**Background**

Builders of small assembly and packing machines need a compact air cylinder to push, eject or clamp light parts between two end positions. They buy it from dealers' stock, often to replace a cylinder in a machine that is already drilled and piped. It must therefore fit the established free-mount pattern and need no setting up. We expect to make 4,000 a year of this one size.

**Goals**

- Drive both ways by air over a stroke of 15 mm, +1/0.
- Lift a guided load of 8 kg at 5 bar, using about half of the theoretical push.
- Run at 50 to 500 mm/s, set by the user's throttles.
- Stop 0.1 J at each end without an outside stop: 8 kg at 150 mm/s, or 0.75 kg at 500 mm/s.
- Work with the usual 4 mm round magnetic cylinder switches, held within the body's outline.
- Weigh no more than 170 g.

**Constraints**

- Filtered air without oil, 0.5 to 7 bar; proof pressure 10.5 bar. Indoor use, with no regreasing.
- Body 40 × 26 × 61 mm, with the rod on its long centre line.
- Clearance for two M5 cap screws through the wide faces, heads sunk from either side, and for two through the narrow faces. Both pairs are 16 mm apart and 9 mm from the front.
- Two M5 threads in each end, 30 mm apart, 8 mm deep.
- Two M5 air ports in one narrow face, 19 mm from the front and 12.5 mm from the rear, 4.5 mm to either side of the centre line.
- Rod end M6 × 1, with 12 mm of thread on a 14 mm end. Its tip stands 19 mm from the front face when retracted. A 6 mm spanner must hold the rod.

# The design

**How much bore the load needs**

Lifting 8 kg takes 8 × 9.81 = 78.5 N. If that is to be half of the push at 5 bar, the piston must give 157 N, which is 314 mm² or a 20 mm bore. A 16 mm bore gives 101 N, so the load would take 78% of it. A 25 mm bore leaves 0.5 mm of wall in a body 26 mm high. At 20 mm the wall under the wide faces is about 3 mm.

The push at 7 bar is 220 N. For a load that moves level, the worst case is a stop at full energy with that push still on. With a bumper of 1000 N/mm, the peak is 220 + √(220² + 2 × 1000 × 100) = 718 N. I size the rod, piston joint and rear closure for all of it. A load of 8 kg driven straight down adds its weight and makes about 836 N, which takes the stress on the piston's swaged lip from 73 to 85 MPa, under the 110 MPa or so at which 6061-T4 yields.

**The mounting holes decide the front end**

The screws pass 8 mm from the axis in 5.5 mm holes, so their inner edges are 5.25 mm from it. A 20 mm bore running right through, with a cover at each end, would cut into all of them. The bore is therefore blind and machined from the rear, and it starts 18.6 mm behind the front face. The solid front wall holds the rod seal and bush.

The same holes limit the rod. A 10 mm rod in a 12 mm bush would leave 0.1 mm between bush seat and screw hole. An 8 mm rod in a stock 8 × 10 × 6 bush leaves 0.9 mm. The rod seal needs an 11.5 mm groove. Opened toward the bore for easy fitting, that diameter would break into the holes, so the groove is closed, from 2 to 5.5 mm, and the seal is folded in from the front.

**Spending 61 mm of length**

From front to rear: wall 18.6, travel 15.4, bumper 2.5, piston 13.5, bumper 2.5, cover 5.5, snap ring 1, lip 2. That is 61 mm with nothing spare. Adjustable air cushions would need length for their spears and sleeves, so urethane bumpers stop the load. The 0.4 mm of extra travel protects the lower limit of the stroke.

**Getting air in at both ends**

The port positions are fixed. From each port's flat floor a 1.5 mm drilling runs straight into the bore, 1 mm behind the port's centre. The front one opens between 19.25 and 20.75 mm, just behind the wall. The rear one starts at 48.75 mm, and the retracted piston's last land ends at 48.5 mm. The piston seal travels between 23.6 and 41.5 mm and crosses neither opening.

At 500 mm/s and 5 bar the piston takes 314 mm² × 500 mm/s × 6 = 0.94 l/s of free air. The drilling should pass about 1.7 l/s, an estimate to be tested with fittings and throttles.

**Stopping on urethane**

Two like rings, 15 mm across, snap onto the piston's hubs. At 718 N each gives about 0.7 mm. Metal meets only after 1.9 mm at the front and 2.5 mm at the rear. Four shallow channels in the striking face let air reach the area inside a seated ring. Without them, the starting pressure could act mainly on the annulus outside it.

**Joining piston and rod**

A nut on a threaded stem would work but needs locking against repeated blows. Instead the piston sits against a shoulder on the rod, and its rear lip is swaged into a groove. The shoulder bears on 15 mm², which gives 718 / 15 = 48 MPa. The lip bears on 9.9 mm², which gives 73 MPa. The rod's smallest section, 4.4 mm under the gasket, sees 718 / 15.2 = 47 MPa. Trebled for the sharp groove, that is 141 MPa, against a fatigue limit near 240 MPa for stainless 303. 6061-T4 aluminium is soft enough to swage, but the lip's life under repeated blows is to be tested. The price is that piston and rod are replaced together.

**Closing the rear**

A threaded plug would need locking against the repeated blows. I use a turned cover of 6061-T6 held by a 21 × 1 snap ring. Its groove wall bears on about 35 mm², so the blow gives 718 / 35 = 21 MPa. A 30° cone in the body eases the seals in and stops the cover.

**Switches and mass**

A split ferrite ring on the piston works the switches through the aluminium. Each wide face has two grooves, so one pair stays open when the other face is bolted down. The channel is 4.3 mm across and its mouth 3.7 mm, which keeps a 4 mm switch in.

The body has about 40 cm³ of metal: 108 g in aluminium, but over 300 g in steel. Steel would break the 170 g limit.

**Making 4,000 a year**

The body's section is constant, so it is extruded in 6063-T6 as a solid bar with its grooves. It is then sawn, machined, honed and hard anodised. Bore, bush seat, rod hole and cover seat are all round and coaxial, so they can be cut from the rear in one clamping. The bore is honed to 20.05 mm, and the 25 µm coat closes it to 20.025 mm.

Rod, piston and cover are turned. The rod is ground and hard chromed where it runs in seal and bush. The bumpers are injection moulded and the polyester label is die-cut. Bush, magnet, seals, gaskets, snap ring and M6 nut are bought. There is no wiring, and hoses connect through the user's M5 fittings.

**Assembly and service**

1. Press the bush in from the rear and fit the rod seal from the front.
2. Put the gasket on the rod, push the piston home and swage it. Add magnet, piston seal and bumpers.
3. Grease the bore, lands and rod, and push the group in from the rear.
4. Fit the cover with its gasket, then the snap ring, nut and label.
5. Leak-test, and gauge the stroke at 0.5 and 7 bar.

The snap ring comes out with pliers, so the rod seal, piston seal and cover gasket can be replaced. The gasket inside the swaged piston can't.

**Check against the brief**

- Stroke 15 +1/0: met, but only by gauging every unit. It is 15.4 mm nominal between touches, and about 15.8 mm at 7 bar as the bumpers give. At the worst stack I estimate 15.0 to 15.8 mm between touches, so a long unit can reach 16.2 mm under air, which is 0.2 mm too far. Each unit must therefore reach 15.0 mm at 0.5 bar and stay within 16.0 mm at 7 bar, or it is scrapped. A front bumper 0.4 mm thicker would save the long ones, but at the cost of a second moulding. The first batch will show how many are lost.
- 8 kg at 5 bar: met, at 50% of the push.
- 50 to 500 mm/s: to be tested, for flow at the top and smooth running at the bottom.
- 0.1 J at each end: to be tested, since the bumper rate is an estimate.
- Switches: grooves hold 4 mm switches within the outline; sensing to be tested.
- Mass: met, at about 150 g against 170 g: 108 g of body and some 42 g of other pieces.
- Working from 0.5 bar, and life on the first greasing: to be tested.
- Proof at 10.5 bar: met by calculation. The 0.86 mm wall at the bush seat sees 1.05 × 10 / (2 × 0.86) = 6 MPa, and 6063-T6 yields at about 170 MPa. The cover carries 330 N, less than the blow. Leakage is to be tested.
- Mounting, ports and rod end: met as drawn. Both screw pairs are 16 mm apart and 9 mm from the front, and the end threads 30 mm apart and 8 mm deep. The ports lie 19 mm from the front and 12.5 mm from the rear, 4.5 mm off centre. The M6 thread is 12 mm long on a 14 mm end, whose tip stands 19 mm out when retracted. With the nut run back to the cone, a 6 mm spanner has only 3 mm of room, so the nut must be turned forward for a thicker one. The end holes are drilled 10.4 mm deep, which leaves 0.7 mm to the rear port's thread, so they can go no deeper.
- Body 40 × 26 × 61 mm: met by the block. The label adds 0.1 mm on one wide face, which then can't bolt down flat, though the brief allows either. That stays open until the label gets a recess or gives way to engraving.

The bare rod is weak sideways. Extended, its tip is 48 mm from the bush's middle, and the piston's lands are only 13 mm behind it. A side load therefore returns 3.6 times as large at the piston. I would keep it near 3 N, to be tested, and leave the load to a guide. The rod can also spin, and only seal friction holds it when the air is vented. A lifted 8 kg would then drop, so each cylinder needs packed instructions, which aren't in the model yet. They must require a pilot-operated check valve at the loaded port, and a catch on the guide wherever hands reach beneath. They must also warn that the valve traps air, which has to be let out before service, but only once the load is lowered or propped.

design.py (build123d, millimetres) builds the pieces and their assembly, and ends with product, the parts list, where each made piece names the folder of its shop programs. Its other words: bodies: what moves as one, the first standing still; joins: how the copies of a body hold; joints: a tree, each at 0 in the pose drawn; holds_by: the pair that keeps a setting, or hand, or load; flexible: thin and springy; stops: copies that meet at the end of a range; order: each copy with the way it comes from, and how far; show: about six seconds of the product at work; stands: false if it is held, hung or bolted down; mounted: what a wall, door or bench holds; set: formed after fitting; yearly: how many are made in a year; spec: the ratings, loads, sizes and flows of such a product; drives: what moves each axis; tools: tool points with their payload.

FILE: design.py
"""Free-mount pneumatic cylinder double acting, 20 bore, 15 stroke, with piston magnet."""

import math

from build123d import *


# Cylinder. Places along the bore count from the body's front face.
BORE = 20
STROKE = 15  # +1 / 0
OVERTRAVEL = 0.4
TRAVEL = STROKE + OVERTRAVEL
ROD_OUT = 14.3
ROD_SPIN = 15
RATED_BAR, MOST_BAR, PROOF_BAR = 5, 7, 10.5
STOP_JOULES = 0.1  # allowable kinetic energy at each end of the stroke

# Body: the extruded section
WIDTH, HEIGHT = 40, 26
DEAD_LENGTH = 46
LENGTH = DEAD_LENGTH + STROKE
CORNER_R = 0.4
SLOT_PITCH = 23  # four grooves for 4 mm round auto switches
SLOT_D, SLOT_DEPTH, SLOT_MOUTH, SLOT_LIP_R = 4.3, 4.4, 3.7, 0.3

# Body: mounting holes, for ISO 4762 M5 screws
MOUNT_X, MOUNT_PITCH, MOUNT_D = 9, 16, 5.5
CBORE_D, CBORE_DEPTH, CBORE_CHAMFER = 9.3, 8, 0.8  # from both wide faces
MOUNT_CHAMFER = 0.5  # on the narrow faces and on the counterbores' floors
M5, M5_PITCH, M5_DRILL, M5_MOUTH = 5, 0.8, 4.2, 5.6
TAP_LEAD = 1.5 * M5_PITCH  # part-cut thread that a form E bottoming tap leaves below the full thread
END_PITCH, END_THREAD, END_DRILLED = 30, 8, 10.4  # M5 x 0.8 holes in both ends
DRILL_POINT = 140

# Body: two M5 x 0.8 air ports in the far narrow face
FRONT_PORT_IN, REAR_PORT_IN, PORT_STAGGER = 19, 12.5, 4.5
PORT_THREAD, PORT_DRILLED = 5.5, 8  # full thread; an M5 fitting to ISO 16030 needs 4.5
AIR_D, AIR_DEPTH = 1.5, 4  # straight drillings from the ports' floors into the bore
AIR_OFFSET = 1  # behind the ports' centres, clear of the front wall and of the retracted piston

# Body: the bore and its seats
ANODISE_UM, COAT_ROOM = 25, 0.05  # room on the diameter, of which the coat's growth takes half
BORE_D = BORE + COAT_ROOM  # as honed; the coat brings it to the middle of 20 H9
FRONT_WALL = 18.6
ROD_HOLE, ROD_HOLE_CHAMFER = 8.3, 0.3
GLAND_X, GLAND_W, GLAND_D = 2, 3.5, 11.5  # groove of the rod seal
BUSH_X, BUSH_D, BUSH_L, BUSH_CHAMFER = 11, 10, 6, 0.3  # H7 seat for a stock 8 x 10 x 6 sintered bush
BUSH_PRESS = 0.03  # it is pressed in on a sizing mandrel, which leaves its bore at 8 H7
BUSH_MOUTH = 0.3  # the seat's chamfer; the piston's hub dips into the free end of the seat as the bumper gives
SEAT_D, SEAT_CHAMFER = 21, 0.4
LEAD_ANGLE = 30  # cone from the seat to the bore: it eases the seals in, and stops the cover
LEAD_L = (SEAT_D - BORE) / 2 / math.tan(math.radians(LEAD_ANGLE))
RING_GROOVE_D, RING_GROOVE_W, RING_LIP = 22 + COAT_ROOM, 1.1, 2  # groove to DIN 472, size 21

# Snap ring DIN 472 21 x 1, as fitted
RING_T, RING_BACK, RING_TIP = 1, 2.4, 1.4
RING_LUG, RING_EYE, RING_LUG_ANGLE, RING_GAP_ANGLE = 3.7, 2, 24, 11  # angles from the middle of the gap
RING_X = LENGTH - RING_LIP - RING_T

# Rear cover
COVER_PLAY = 0.1  # on its diameters; about twice that between cone and snap ring
SPIGOT_L, FLANGE_T, COVER_CHAMFER = 4.5, 1, 0.3  # the spigot ends in a cone like the body's
BOSS_D, BOSS_H, BOSS_R = 11.5, 1.7, 0.8
POCKET_D, POCKET_DEPTH, POCKET_R = 10.5, 5.5, 1.5  # clears hub and rod end however far the bumper gives
COVER_ORING = (17.5, 1.5)  # bore x cord
COVER_GROOVE_Z, COVER_GROOVE_W, COVER_GROOVE_D = 1, 2, 17.6
COVER_X = RING_X - FLANGE_T - SPIGOT_L
SEAT_X = RING_X - FLANGE_T - COVER_PLAY

# Bumpers of urethane, 90 Shore A
BUMPER_D, BUMPER_T, BUMPER_DRAFT = 15, 2.5, 1
BUMPER_RATE = 1000  # N/mm
BEAD_W, BEAD_LEAD = 1.1, 0.6  # inner bead: a lead-in toward the seat, and a square flank behind the hub's collar
BEAD_STRETCH, COLLAR_PLAY = 0.2, 0.2  # on the diameter: tight in the hub's groove, free round its collar
CHANNELS, CHANNEL_W, CHANNEL_DEPTH, CHANNEL_DRAFT = 4, 1.5, 0.4, 10  # let air behind a seated bumper

# Piston, with places counted from its front shoulder
PISTON_X = FRONT_WALL + TRAVEL + BUMPER_T  # retracted
PISTON_L = COVER_X - BUMPER_T - PISTON_X
PISTON_PLAY, PISTON_CHAMFER = 0.1, 0.3
PISTON_D = BORE - PISTON_PLAY
STEP_D, FRONT_STEP, REAR_STEP = 17, 0.5, 1.5
SEAL_Z, SEAL_GROOVE_W, SEAL_GROOVE_D = 2.5, 2.5, 14
MAGNET_Z, MAGNET_PLAY = 6.5, 0.2
PISTON_BORE = 6  # reamed H7
HUB_D, HUB_L = 9.6, 2.2  # a hub at each end, whose collar keeps a bumper
HUB_GROOVE_D, HUB_GROOVE_W = 8.2, 1.2
LIP_D, LIP_END_D = 8.4, 6.8  # the rear hub runs on as a lip, which is swaged into the rod

# Piston rod. Places count from its tip.
ROD_SIZE, ROD_PLAY, CHROME_UM = 8, 0.03, 15
ROD_D = ROD_SIZE - ROD_PLAY - 2 * CHROME_UM / 1000  # as ground; the chrome brings it to 8 f8
ROD_PROJECTS = 19  # retracted
M6, M6_PITCH, THREAD_L, END_L = 6, 1, 12, 14  # rod end M6 x 1
TIP_CHAMFER, CONE_L = 0.7, 1  # the cone has the lead angle, and eases the rod through its seal
NECK_D = 4.7  # thread relief under the nut
FLATS, FLATS_END = 6, 16.5  # for a 6 mm spanner; a 45 degree ramp follows

# Piston rod: the reduced inner end, on which the piston stops against a shoulder
STEM_D = PISTON_BORE - ROD_PLAY
STEM_R, TAIL_L, TAIL_CHAMFER = 0.2, 1.5, 0.3
SWAGE_AT, SWAGE_W, SWAGE_D = 2.5, 1.5, 4.8  # square groove for the lip, from the piston's rear shoulder
ROD_ORING = (4.2, 1)  # bore x cord
ROD_GROOVE_Z, ROD_GROOVE_W, ROD_GROOVE_D = 9, 1.4, 4.4  # from the piston's front shoulder
PISTON_ON_ROD = ROD_PROJECTS + PISTON_X
STEM_AT = PISTON_ON_ROD - HUB_L
SWAGE_ON_ROD = PISTON_ON_ROD + PISTON_L + SWAGE_AT
ROD_L = SWAGE_ON_ROD + SWAGE_W + TAIL_L

# Rod nut DIN 934 M6: the user's jam nut. It is run back to the cone as shipped, and locked against the load once that is fitted.
NUT_AF, NUT_T, NUT_CHAMFER, NUT_CORNER_R = 10, 5, 0.4, 0.8
NUT_AT, NUT_SPIN = 8.5, -18

# Magnet and moving seals at their free sizes
MAGNET_D, MAGNET_BORE, MAGNET_T, MAGNET_SLIT = 19.4, 13, 4, 0.5
PISTON_SEAL_T, PISTON_SEAL_WAIST, PISTON_SEAL_SQUEEZE = 2.2, 1.3, 0.2
ROD_SEAL_L, ROD_SEAL_HEEL, ROD_SEAL_LIP, ROD_SEAL_SQUEEZE = 3, 1.5, 0.55, 0.2

LABEL_X, LABEL_L, LABEL_W, LABEL_T, LABEL_R = 19, 35, 9, 0.1, 0.5

ON_FLOOR = (Align.CENTER, Align.CENTER, Align.MIN)
CORNER = (Align.MIN, Align.MIN)


def tan(degrees):
    return math.tan(math.radians(degrees))


def body_section():
    """The extrusion's outline, width along the sketch's x."""
    slot_centre = HEIGHT / 2 - SLOT_DEPTH + SLOT_D / 2
    with BuildSketch() as section:
        RectangleRounded(WIDTH, HEIGHT, CORNER_R)
        with GridLocations(SLOT_PITCH, 2 * slot_centre, 2, 2):
            Circle(SLOT_D / 2, mode=Mode.SUBTRACT)
        with GridLocations(SLOT_PITCH, HEIGHT, 2, 2):
            Rectangle(SLOT_MOUTH, HEIGHT - 2 * slot_centre, mode=Mode.SUBTRACT)
        lips = [v for v in section.vertices() if math.isclose(abs(v.Y), HEIGHT / 2) and abs(abs(v.X) - SLOT_PITCH / 2) < SLOT_D]
        fillet(lips, SLOT_LIP_R)
    return section.sketch


def tapped_m5(thread, drilled, point):
    """The room of an M5 blind hole with its countersink, from z = 0 downward. The tap's lead lies below the full thread."""
    sink, tapped = (M5_MOUTH - M5) / 2, thread + TAP_LEAD
    tip = M5_DRILL / 2 / tan(point / 2) if point < 180 else 0
    with BuildPart(mode=Mode.PRIVATE) as hole:
        with BuildSketch(Plane.XZ):
            Polygon((0, 0), (0, -drilled - tip), (M5_DRILL / 2, -drilled), (M5_DRILL / 2, -tapped), (M5 / 2, -tapped),
                    (M5 / 2, -sink), (M5_MOUTH / 2, 0), align=None)
        revolve(axis=Axis.Z)
    return hole.part


# Each port: its place along the bore, and its height from the axis
PORTS = [(FRONT_PORT_IN, -PORT_STAGGER), (LENGTH - REAR_PORT_IN, PORT_STAGGER)]


def make_body():
    """Origin in the middle of the front face, the bore along +x."""
    wide_faces = [Plane((MOUNT_X, 0, side * HEIGHT / 2), (0, 1, 0), (0, 0, side)) for side in (1, -1)]
    narrow_faces = [Plane((MOUNT_X, side * WIDTH / 2, 0), (0, 0, 1), (0, side, 0)) for side in (1, -1)]
    end_faces = [Plane((x, 0, 0), (0, 1, 0), (side, 0, 0)) for x, side in ((0, -1), (LENGTH, 1))]
    end_hole = tapped_m5(END_THREAD, END_DRILLED, DRILL_POINT)
    port_hole = tapped_m5(PORT_THREAD, PORT_DRILLED, 180)
    section = body_section()
    with BuildPart() as body:
        extrude(Plane.YZ * section, LENGTH)

        # Rod hole, bush seat, bore and cover seat, with the grooves of rod seal and snap ring
        with BuildSketch(Plane.XY):
            Polygon((0, 0), (LENGTH, 0), (LENGTH, SEAT_D / 2 + SEAT_CHAMFER), (LENGTH - SEAT_CHAMFER, SEAT_D / 2),
                    (SEAT_X, SEAT_D / 2), (SEAT_X - (SEAT_D - BORE_D) / 2 / tan(LEAD_ANGLE), BORE_D / 2), (FRONT_WALL, BORE_D / 2),
                    (FRONT_WALL, BUSH_D / 2 + BUSH_MOUTH), (FRONT_WALL - BUSH_MOUTH, BUSH_D / 2), (BUSH_X, BUSH_D / 2),
                    (BUSH_X, ROD_HOLE / 2), (ROD_HOLE_CHAMFER, ROD_HOLE / 2), (0, ROD_HOLE / 2 + ROD_HOLE_CHAMFER), align=None)
            with Locations((GLAND_X, 0)):
                Rectangle(GLAND_W, GLAND_D / 2, align=CORNER)
            with Locations((LENGTH - RING_LIP - RING_GROOVE_W, 0)):
                Rectangle(RING_GROOVE_W, RING_GROOVE_D / 2, align=CORNER)
        revolve(axis=Axis.X, mode=Mode.SUBTRACT)

        # Mounting through the wide faces, counterbored from both sides
        with Locations(*wide_faces), GridLocations(MOUNT_PITCH, 0, 2, 1):
            CounterSinkHole(CBORE_D / 2, CBORE_D / 2 + CBORE_CHAMFER, CBORE_DEPTH, 90)
        with Locations(*[face.offset(-CBORE_DEPTH) for face in wide_faces]), GridLocations(MOUNT_PITCH, 0, 2, 1):
            CounterSinkHole(MOUNT_D / 2, MOUNT_D / 2 + MOUNT_CHAMFER, HEIGHT / 2 - CBORE_DEPTH, 90)

        # Mounting through the narrow faces
        with Locations(*narrow_faces), GridLocations(MOUNT_PITCH, 0, 2, 1):
            CounterSinkHole(MOUNT_D / 2, MOUNT_D / 2 + MOUNT_CHAMFER, WIDTH / 2, 90)

        # Mounting by either end
        with Locations(*end_faces), GridLocations(END_PITCH, 0, 2, 1):
            add(end_hole, mode=Mode.SUBTRACT)

        # Air ports and their drillings
        for x, z in PORTS:
            with Locations(Plane((x, WIDTH / 2, z), z_dir=(0, 1, 0))):
                add(port_hole, mode=Mode.SUBTRACT)
            with BuildSketch(Plane((x + AIR_OFFSET, WIDTH / 2 - PORT_DRILLED, z), z_dir=(0, -1, 0))):
                Circle(AIR_D / 2)
            extrude(amount=AIR_DEPTH, mode=Mode.SUBTRACT)
    return body.part


def make_piston_rod():
    """Origin at the tip, the rod along +z."""
    r, stem, thread_fall = ROD_D / 2, STEM_D / 2, (M6 - NECK_D) / 2
    ramp = ROD_SIZE / 2 - FLATS / 2
    with BuildPart() as rod:
        with BuildSketch(Plane.XZ) as half:
            Polygon((0, 0), (M6 / 2 - TIP_CHAMFER, 0), (M6 / 2, TIP_CHAMFER), (M6 / 2, THREAD_L), (NECK_D / 2, THREAD_L + thread_fall),
                    (NECK_D / 2, END_L), (r - CONE_L * tan(LEAD_ANGLE), END_L), (r, END_L + CONE_L), (r, STEM_AT), (stem, STEM_AT),
                    (stem, ROD_L - TAIL_CHAMFER), (stem - TAIL_CHAMFER, ROD_L), (0, ROD_L), align=None)
            fillet(half.vertices().sort_by_distance((stem, STEM_AT, 0))[0], STEM_R)
            # Grooves for the piston's lip and for the gasket
            with Locations((SWAGE_D / 2, SWAGE_ON_ROD)):
                Rectangle(r, SWAGE_W, align=CORNER, mode=Mode.SUBTRACT)
            with Locations((ROD_GROOVE_D / 2, PISTON_ON_ROD + ROD_GROOVE_Z)):
                Rectangle(r, ROD_GROOVE_W, align=CORNER, mode=Mode.SUBTRACT)
        revolve(axis=Axis.Z)

        # Spanner flats, with ramps that let the rod seal ride over them
        with BuildSketch(Plane.YZ):
            Polygon((FLATS / 2, END_L), (FLATS / 2 + ramp, END_L), (FLATS / 2 + ramp, FLATS_END + ramp), (FLATS / 2, FLATS_END), align=None)
            mirror(about=Plane.YZ)
        extrude(amount=ROD_SIZE, both=True, mode=Mode.SUBTRACT)
    return rod.part


def make_piston(open_lip=None):
    """Origin at the front shoulder, the axis along z. With open_lip: before swaging, with a straight lip that ends so far behind the rear shoulder."""
    bore, hub, neck, lip = PISTON_BORE / 2, HUB_D / 2, HUB_GROOVE_D / 2, LIP_D / 2
    edge, root, groove = PISTON_CHAMFER, PISTON_L + HUB_L, PISTON_L + SWAGE_AT
    with BuildPart() as piston:
        with BuildSketch(Plane.XZ) as half:
            with Locations((bore, FRONT_STEP)):
                Rectangle(PISTON_D / 2 - bore, PISTON_L - FRONT_STEP - REAR_STEP, align=CORNER)
            chamfer(half.vertices().group_by(Axis.X)[-1], PISTON_CHAMFER)
            with Locations((bore, 0)):
                Rectangle(STEP_D / 2 - bore, PISTON_L, align=CORNER)

            # Grooves for the seal and the magnet
            with Locations((SEAL_GROOVE_D / 2, SEAL_Z)):
                Rectangle(BORE, SEAL_GROOVE_W, align=CORNER, mode=Mode.SUBTRACT)
            with Locations((MAGNET_BORE / 2, MAGNET_Z)):
                Rectangle(BORE, MAGNET_T + MAGNET_PLAY, align=CORNER, mode=Mode.SUBTRACT)

            # A hub at each end, with a groove and a collar for its bumper; the front one bears on the rod's shoulder
            hub_outline = [(bore, 0), (neck, 0), (neck, HUB_GROOVE_W), (hub, HUB_GROOVE_W), (hub, HUB_L - edge), (hub - edge, HUB_L)]
            Polygon((bore, edge - HUB_L), (bore + edge, -HUB_L), *[(r, -z) for r, z in reversed(hub_outline)], align=None)
            Polygon(*[(r, PISTON_L + z) for r, z in hub_outline], (bore, root), align=None)

            # The lip locks the piston against that shoulder
            if open_lip:
                end = PISTON_L + open_lip
                Polygon((bore, root), (lip, root), (lip, end - edge), (lip - edge, end), (bore + edge, end), (bore, end - edge), align=None)
            else:
                Polygon((bore, root), (lip, root), (lip, groove), (LIP_END_D / 2, groove + SWAGE_W), (SWAGE_D / 2, groove + SWAGE_W),
                        (SWAGE_D / 2, groove), (bore, groove), align=None)
        revolve(axis=Axis.Z)
    return piston.part


def make_rear_cover():
    """Origin in the middle of its inner face, the axis along z."""
    spigot, flange, back = (BORE - COVER_PLAY) / 2, (SEAT_D - COVER_PLAY) / 2, SPIGOT_L + FLANGE_T
    with BuildPart() as cover:
        with BuildSketch(Plane.XZ) as half:
            Polygon((0, POCKET_DEPTH), (POCKET_D / 2, POCKET_DEPTH), (POCKET_D / 2, COVER_CHAMFER), (POCKET_D / 2 + COVER_CHAMFER, 0),
                    (spigot - COVER_CHAMFER, 0), (spigot, COVER_CHAMFER), (spigot, SPIGOT_L - LEAD_L), (flange, SPIGOT_L),
                    (flange, back), (BOSS_D / 2, back), (BOSS_D / 2, back + BOSS_H - COVER_CHAMFER),
                    (BOSS_D / 2 - COVER_CHAMFER, back + BOSS_H), (0, back + BOSS_H), align=None)
            fillet(half.vertices().sort_by_distance((POCKET_D / 2, POCKET_DEPTH, 0))[0], POCKET_R)
            fillet(half.vertices().sort_by_distance((BOSS_D / 2, back, 0))[0], BOSS_R)
            with Locations((COVER_GROOVE_D / 2, COVER_GROOVE_Z)):
                Rectangle(BORE, COVER_GROOVE_W, align=CORNER, mode=Mode.SUBTRACT)
        revolve(axis=Axis.Z)
    return cover.part


def make_bumper():
    """At its free size, its seat on z = 0, its striking face up. The mould parts at the seat and along the bead."""
    bead, bore = (HUB_GROOVE_D - BEAD_STRETCH) / 2, (HUB_D + COLLAR_PLAY) / 2
    with BuildPart() as bumper:
        with BuildSketch(Plane.XZ):
            Polygon((bead + BEAD_LEAD, 0), (BUMPER_D / 2, 0), (BUMPER_D / 2 - tan(BUMPER_DRAFT) * BUMPER_T, BUMPER_T),
                    (BUSH_D / 2 + BUSH_MOUTH, BUMPER_T), (bore, BEAD_W), (bead, BEAD_W), (bead, BEAD_LEAD), align=None)
        revolve(axis=Axis.Z)
        with BuildSketch(Plane.XY.offset(BUMPER_T)):
            with PolarLocations((BUMPER_D + HUB_D) / 4, CHANNELS, 180 / CHANNELS):
                Rectangle(BUMPER_D - HUB_D, CHANNEL_W)
        extrude(amount=-CHANNEL_DEPTH, taper=CHANNEL_DRAFT, mode=Mode.SUBTRACT)
    return bumper.part


def make_label():
    with BuildPart() as label:
        with BuildSketch():
            RectangleRounded(LABEL_L, LABEL_W, LABEL_R)
        extrude(amount=LABEL_T)
    return label.part


def make_bushing():
    with BuildPart() as bush:
        Cylinder((BUSH_D + BUSH_PRESS) / 2, BUSH_L, align=ON_FLOOR)
        Hole(ROD_SIZE / 2)
        chamfer(bush.edges().filter_by(GeomType.CIRCLE), BUSH_CHAMFER)
    return bush.part


def make_magnet():
    """Rubber-bonded and split, so that it opens over the piston's land."""
    with BuildPart() as magnet:
        with BuildSketch():
            Circle(MAGNET_D / 2)
            Circle(MAGNET_BORE / 2, mode=Mode.SUBTRACT)
            Rectangle(MAGNET_D, MAGNET_SLIT, align=(Align.MIN, Align.CENTER), mode=Mode.SUBTRACT)
        extrude(amount=MAGNET_T)
    return magnet.part


def make_piston_seal():
    """Double acting, with a round crown inside and outside and a waist between; its middle on z = 0."""
    inner, outer = SEAL_GROOVE_D / 2 - PISTON_SEAL_SQUEEZE, BORE / 2 + PISTON_SEAL_SQUEEZE
    groove_r = (PISTON_SEAL_T - PISTON_SEAL_WAIST) / 2
    with BuildPart() as seal:
        with BuildSketch(Plane.XZ):
            with Locations(((inner + outer) / 2, 0)):
                RectangleRounded(outer - inner, PISTON_SEAL_T, 2 * groove_r)
                with GridLocations(0, PISTON_SEAL_T, 1, 2):
                    Circle(groove_r, mode=Mode.SUBTRACT)
        revolve(axis=Axis.Z)
    return seal.part


def make_rod_seal():
    """A U-cup with its heel on z = 0 and its lips up."""
    inner, outer = ROD_SIZE / 2, GLAND_D / 2
    inner_lip, outer_lip, middle = inner - ROD_SEAL_SQUEEZE, outer + ROD_SEAL_SQUEEZE, (inner + outer) / 2
    with BuildPart() as seal:
        with BuildSketch(Plane.XZ):
            Polygon((inner, 0), (outer, 0), (outer, ROD_SEAL_HEEL), (outer_lip, ROD_SEAL_L - ROD_SEAL_LIP), (outer, ROD_SEAL_L),
                    (outer_lip - ROD_SEAL_LIP, ROD_SEAL_L), (middle + ROD_SEAL_SQUEEZE, ROD_SEAL_HEEL), (middle - ROD_SEAL_SQUEEZE, ROD_SEAL_HEEL),
                    (inner_lip + ROD_SEAL_LIP, ROD_SEAL_L), (inner, ROD_SEAL_L), (inner_lip, ROD_SEAL_L - ROD_SEAL_LIP),
                    (inner, ROD_SEAL_HEEL), align=None)
        revolve(axis=Axis.Z)
    return seal.part


def o_ring(bore, cord):
    with BuildPart() as ring:
        Torus((bore + cord) / 2, cord / 2)
    return ring.part


def make_piston_gasket():
    return o_ring(*ROD_ORING)


def make_cover_gasket():
    return o_ring(*COVER_ORING)


def make_snap_ring():
    """Widest at its back, with two eyed lugs for the pliers beside the gap."""
    r = RING_GROOVE_D / 2
    with BuildPart() as ring:
        with BuildSketch():
            Circle(r)
            with Locations(((RING_BACK - RING_TIP) / 2, 0)):
                Circle(r - (RING_BACK + RING_TIP) / 2, mode=Mode.SUBTRACT)
            with PolarLocations((SEAT_D - RING_LUG) / 2, 2, -RING_LUG_ANGLE, 2 * RING_LUG_ANGLE, endpoint=True):
                Circle(RING_LUG / 2)
                Circle(RING_EYE / 2, mode=Mode.SUBTRACT)
            Polygon((0, 0), (r, -r * tan(RING_GAP_ANGLE)), (r, r * tan(RING_GAP_ANGLE)), align=None, mode=Mode.SUBTRACT)
        extrude(amount=RING_T)
    return ring.part


def make_rod_nut():
    across_corners = NUT_AF / math.cos(math.radians(30))
    fall = (across_corners - NUT_AF + NUT_CHAMFER) / 2 * tan(30)
    with BuildPart() as nut:
        with BuildSketch() as hexagon:
            RegularPolygon(across_corners / 2, 6)
            fillet(hexagon.vertices(), NUT_CORNER_R)
        extrude(amount=NUT_T)
        with BuildSketch(Plane.XZ):
            Polygon((M6 / 2, NUT_CHAMFER), (M6 / 2 + NUT_CHAMFER, 0), ((NUT_AF - NUT_CHAMFER) / 2, 0), (across_corners / 2, fall),
                    (across_corners / 2, NUT_T - fall), ((NUT_AF - NUT_CHAMFER) / 2, NUT_T), (M6 / 2 + NUT_CHAMFER, NUT_T),
                    (M6 / 2, NUT_T - NUT_CHAMFER), align=None)
        revolve(axis=Axis.Z, mode=Mode.INTERSECT)
    return nut.part


AXIS_Z = HEIGHT / 2
TIP = -ROD_PROJECTS - ROD_OUT
SHOULDER = PISTON_X - ROD_OUT


def on_axis(x, spin=0, way=1):
    """Lays a round piece's z along the bore, with its origin at x."""
    return Location((x, 0, AXIS_Z), (spin, 90 * way, 0))


if __name__ == "__main__":
    bumper = make_bumper()
    assembly = Compound(children=[
        Location((0, 0, AXIS_Z)) * make_body(),  # Body-1
        Location((LABEL_X + LABEL_L / 2, 0, HEIGHT)) * make_label(),  # Label-1
        on_axis(GLAND_X) * make_rod_seal(),  # Rod seal-1
        on_axis(BUSH_X) * make_bushing(),  # Bushing-1
        on_axis(COVER_X) * make_rear_cover(),  # Rear cover-1
        on_axis(COVER_X + COVER_GROOVE_Z + COVER_GROOVE_W / 2) * make_cover_gasket(),  # Cover gasket-1
        on_axis(RING_X) * make_snap_ring(),  # Snap ring-1
        on_axis(TIP, ROD_SPIN) * make_piston_rod(),  # Piston rod-1
        on_axis(TIP + NUT_AT, NUT_SPIN) * make_rod_nut(),  # Rod nut-1
        on_axis(SHOULDER + ROD_GROOVE_Z + ROD_GROOVE_W / 2) * make_piston_gasket(),  # Piston gasket-1
        on_axis(SHOULDER) * make_piston(),  # Piston-1
        on_axis(SHOULDER + SEAL_Z + SEAL_GROOVE_W / 2) * make_piston_seal(),  # Piston seal-1
        on_axis(SHOULDER + MAGNET_Z + MAGNET_PLAY / 2) * make_magnet(),  # Magnet-1
        on_axis(SHOULDER, way=-1) * bumper,  # Bumper-1
        on_axis(SHOULDER + PISTON_L) * bumper,  # Bumper-2
    ])

PUSH_PER_BAR = math.pi / 4 * BORE ** 2 / 10  # newtons
PUSH, MOST_PUSH = round(RATED_BAR * PUSH_PER_BAR), round(MOST_BAR * PUSH_PER_BAR)
BLOW = round(MOST_PUSH + math.sqrt(MOST_PUSH ** 2 + 2 * BUMPER_RATE * STOP_JOULES * 1000))  # on a bumper, at the allowable energy and 7 bar
RETRACTED, EXTENDED = -ROD_OUT, TRAVEL - ROD_OUT
FROM_REAR, FROM_FRONT = [1, 0, 0], [-1, 0, 0]
GREASE = "lithium soap grease NLGI 2"

# Supply: filtered air, 0.5 to 7 bar, from the user's 5/2 valve. The rear port extends the rod and the front port retracts it.
# The air needs no oil: bore, rod and seals are greased for life at assembly, with 1 g in all.
# There is nothing electric: auto switches, which sense the magnet from the grooves, are ordered apart.
product = {
    "name": "Free-mount pneumatic cylinder",
    "yearly": 4000,
    "pieces": {
        "Body": {"folder": "body", "material": "aluminium 6063-T6", "finish": "anodised aluminium"},
        "Piston rod": {"folder": "piston_rod", "material": "stainless steel 303", "finish": "chrome",
                       "threads": [{"male": True, "d": M6, "pitch": M6_PITCH, "from": [0, 0, 0], "to": [0, 0, THREAD_L]}]},
        "Piston": {"folder": "piston", "material": "aluminium 6061-T4", "finish": "aluminium", "set": True},  # T4 swages without cracking
        "Rear cover": {"folder": "rear_cover", "material": "aluminium 6061-T6", "finish": "aluminium"},
        "Bumper": {"folder": "bumper", "material": "TPU", "finish": "#d9b56a plastic"},
        "Label": {"folder": "label", "material": "PET", "finish": "#dcdce0 plastic"},
        "Bushing": {"bought": "oil-filled sintered bronze bush 8 x 10 x 6", "material": "sintered bronze", "finish": "bronze", "grams": 1.1},
        "Magnet": {"bought": "split rubber-bonded ferrite magnet ring 19.4 x 13 x 4", "material": "rubber NBR", "finish": "#3a3230 rubber", "grams": 2.4},
        "Rod seal": {"bought": "pneumatic U-cup rod seal 8 x 11.5 x 3 NBR", "material": "rubber NBR", "finish": "black rubber", "grams": 0.2},
        "Piston seal": {"bought": "double-acting pneumatic piston seal 20 x 14 x 2.2 NBR", "material": "rubber NBR", "finish": "black rubber", "grams": 0.4},
        "Piston gasket": {"bought": "ORING {}x{}".format(*ROD_ORING), "material": "rubber NBR", "finish": "black rubber"},
        "Cover gasket": {"bought": "ORING {}x{}".format(*COVER_ORING), "material": "rubber NBR", "finish": "black rubber"},
        # The snap ring is phosphated
        "Snap ring": {"bought": "internal circlip DIN 472 21 x 1", "material": "spring steel", "finish": "blackened steel", "flexible": True, "grams": 0.9},
        "Rod nut": {"bought": "hexagon nut DIN 934 M6, nickel-plated", "material": "cold-heading steel C10C", "finish": "nickel", "grams": 2.3,
                    "threads": [{"male": False, "d": M6, "pitch": M6_PITCH, "from": [0, 0, 0], "to": [0, 0, NUT_T]}]},
    },
    "bodies": {
        "barrel": ["Body-1", "Label-1", "Rod seal-1", "Bushing-1", "Rear cover-1", "Cover gasket-1", "Snap ring-1"],
        "rod": ["Piston rod-1", "Rod nut-1", "Piston gasket-1", "Piston-1", "Piston seal-1", "Magnet-1", "Bumper-1", "Bumper-2"],
    },
    "joins": [
        ["Bushing-1", "Body-1", "press"],
        ["Label-1", "Body-1", "glue"],  # self-adhesive
        ["Piston-1", "Piston rod-1", "stake"],  # held against the rod's shoulder while its lip is swaged all round into the groove
        ["Bumper-1", "Piston-1", "snap"],
        ["Bumper-2", "Piston-1", "snap"],
    ],
    # The air drives the slide. The rod is free to spin all round, and only the seals' friction keeps it from doing so.
    "joints": [{"name": "stroke", "type": "turn-slide", "on": "barrel", "moves": "rod", "at": [0, 0, AXIS_Z], "axis": FROM_FRONT,
                "range": {"slide": [RETRACTED, EXTENDED]}, "holds_by": ["Piston seal-1", "Body-1"]}],
    # The travel is 15.4 from touch to touch. A bumper gives 0.2 more under 7 bar and 0.7 under the allowable blow; no metal meets before 1.9.
    "stops": [
        {"joint": "stroke.slide", "at": EXTENDED, "between": ["Bumper-1", "Body-1"]},
        {"joint": "stroke.slide", "at": RETRACTED, "between": ["Bumper-2", "Rear cover-1"]},
    ],
    # Rated at 5 bar, peak at 7. These are the push; the pull is 132 and 185 N
    "drives": [{"joint": "stroke.slide", "by": ["Body-1", "Piston-1"], "rated": PUSH, "peak": MOST_PUSH, "speed": 500, "brake": False}],
    # The payload is half of the push at 5 bar, and runs on the user's guide. Top speed and full payload are separate limits, tied by
    # the allowable energy: 8 kg at 150 mm/s, 0.75 kg at 500 mm/s. The user's throttles set the speed; more energy needs an outside stop.
    "tools": [{"on": "Piston rod-1", "at": [TIP, 0, AXIS_Z], "payload_kg": 8}],
    "order": [
        {"put": ["Body-1"]},
        {"put": ["Bushing-1"], "from": FROM_REAR, "travel": 55},
        # Folded on a fitting tool that passes the rod hole and lets it open in the groove, lips inward
        {"put": ["Rod seal-1"], "from": FROM_FRONT, "travel": 10, "grease": f"0.2 g of {GREASE} on the lips and in the hollow"},
        {"group": "rod", "steps": [
            {"put": ["Piston rod-1"]},
            {"put": ["Piston gasket-1"], "from": FROM_REAR, "travel": 15, "grease": f"a film of {GREASE}"},
            {"put": ["Piston-1"], "from": FROM_REAR, "travel": 30},  # pushed home to the shoulder, and swaged
            {"put": ["Magnet-1"], "from": FROM_REAR, "travel": 20},  # opened at its slit and laid round the groove
            {"put": ["Piston seal-1"], "from": FROM_FRONT, "travel": 65, "grease": f"0.2 g of {GREASE} on the seal and in its groove"},
            {"put": ["Bumper-1"], "from": FROM_FRONT, "travel": 60},
            {"put": ["Bumper-2"], "from": FROM_REAR, "travel": 10},
        ]},
        {"put": ["@rod"], "from": FROM_REAR, "travel": 100, "grease": f"0.6 g of {GREASE} on the bore, the piston's lands and the rod"},
        {"group": "cover", "steps": [
            {"put": ["Rear cover-1"]},
            {"put": ["Cover gasket-1"], "from": FROM_FRONT, "travel": 8, "grease": f"a film of {GREASE}"},
        ]},
        {"put": ["@cover"], "from": FROM_REAR, "travel": 15},
        {"put": ["Snap ring-1"], "from": FROM_REAR, "travel": 8},  # closed with pliers
        {"put": ["Rod nut-1"], "from": FROM_FRONT, "travel": 18},
        {"put": ["Label-1"], "from": [0, 0, 1], "travel": 10},
    ],
    "show": [
        {"move": {"stroke.slide": RETRACTED}, "seconds": 1},
        {"move": {"stroke.slide": EXTENDED}, "seconds": 0.7},
        {"move": {"stroke.turn": 90}, "seconds": 1},
        {"move": {"stroke.slide": RETRACTED}, "seconds": 0.7},
        {"move": {"stroke.slide": EXTENDED}, "seconds": 0.7},
        {"move": {"stroke.slide": RETRACTED}, "seconds": 0.7},
        {"move": {"stroke.slide": 0, "stroke.turn": 0}, "seconds": 1.2},
    ],
    "stands": False,  # bolted down in use
    "mounted": ["Body-1"],
    "spec": {
        "size": [LENGTH - TIP, WIDTH, HEIGHT],
        "grams": 150,
        "allowable_kinetic_energy_J": STOP_JOULES,
        "mates": [["Piston rod-1", "M6"], ["Body-1", "M5"]],
        "loads": [{"in": "Body-1", "bar": PROOF_BAR},
                  {"on": "Rear cover-1", "newtons": round(PROOF_BAR * PUSH_PER_BAR), "way": FROM_REAR},
                  {"on": "Rear cover-1", "newtons": BLOW, "way": FROM_REAR},
                  *[{"on": "Piston rod-1", "newtons": BLOW, "way": way, "at": [TIP, 0, AXIS_Z]} for way in (FROM_REAR, FROM_FRONT)]],
        # Each port feeds its own chamber
        "flows": [{"of": "air", "bar": MOST_BAR, "in": [x, WIDTH / 2 - 1, AXIS_Z + z], "out": [chamber, 0, AXIS_Z + (BORE + STEP_D) / 4], "bore": 1.2}
                  for (x, z), chamber in zip(PORTS, (FRONT_WALL + BUMPER_T / 2, COVER_X - BUMPER_T / 2))],
    },
}
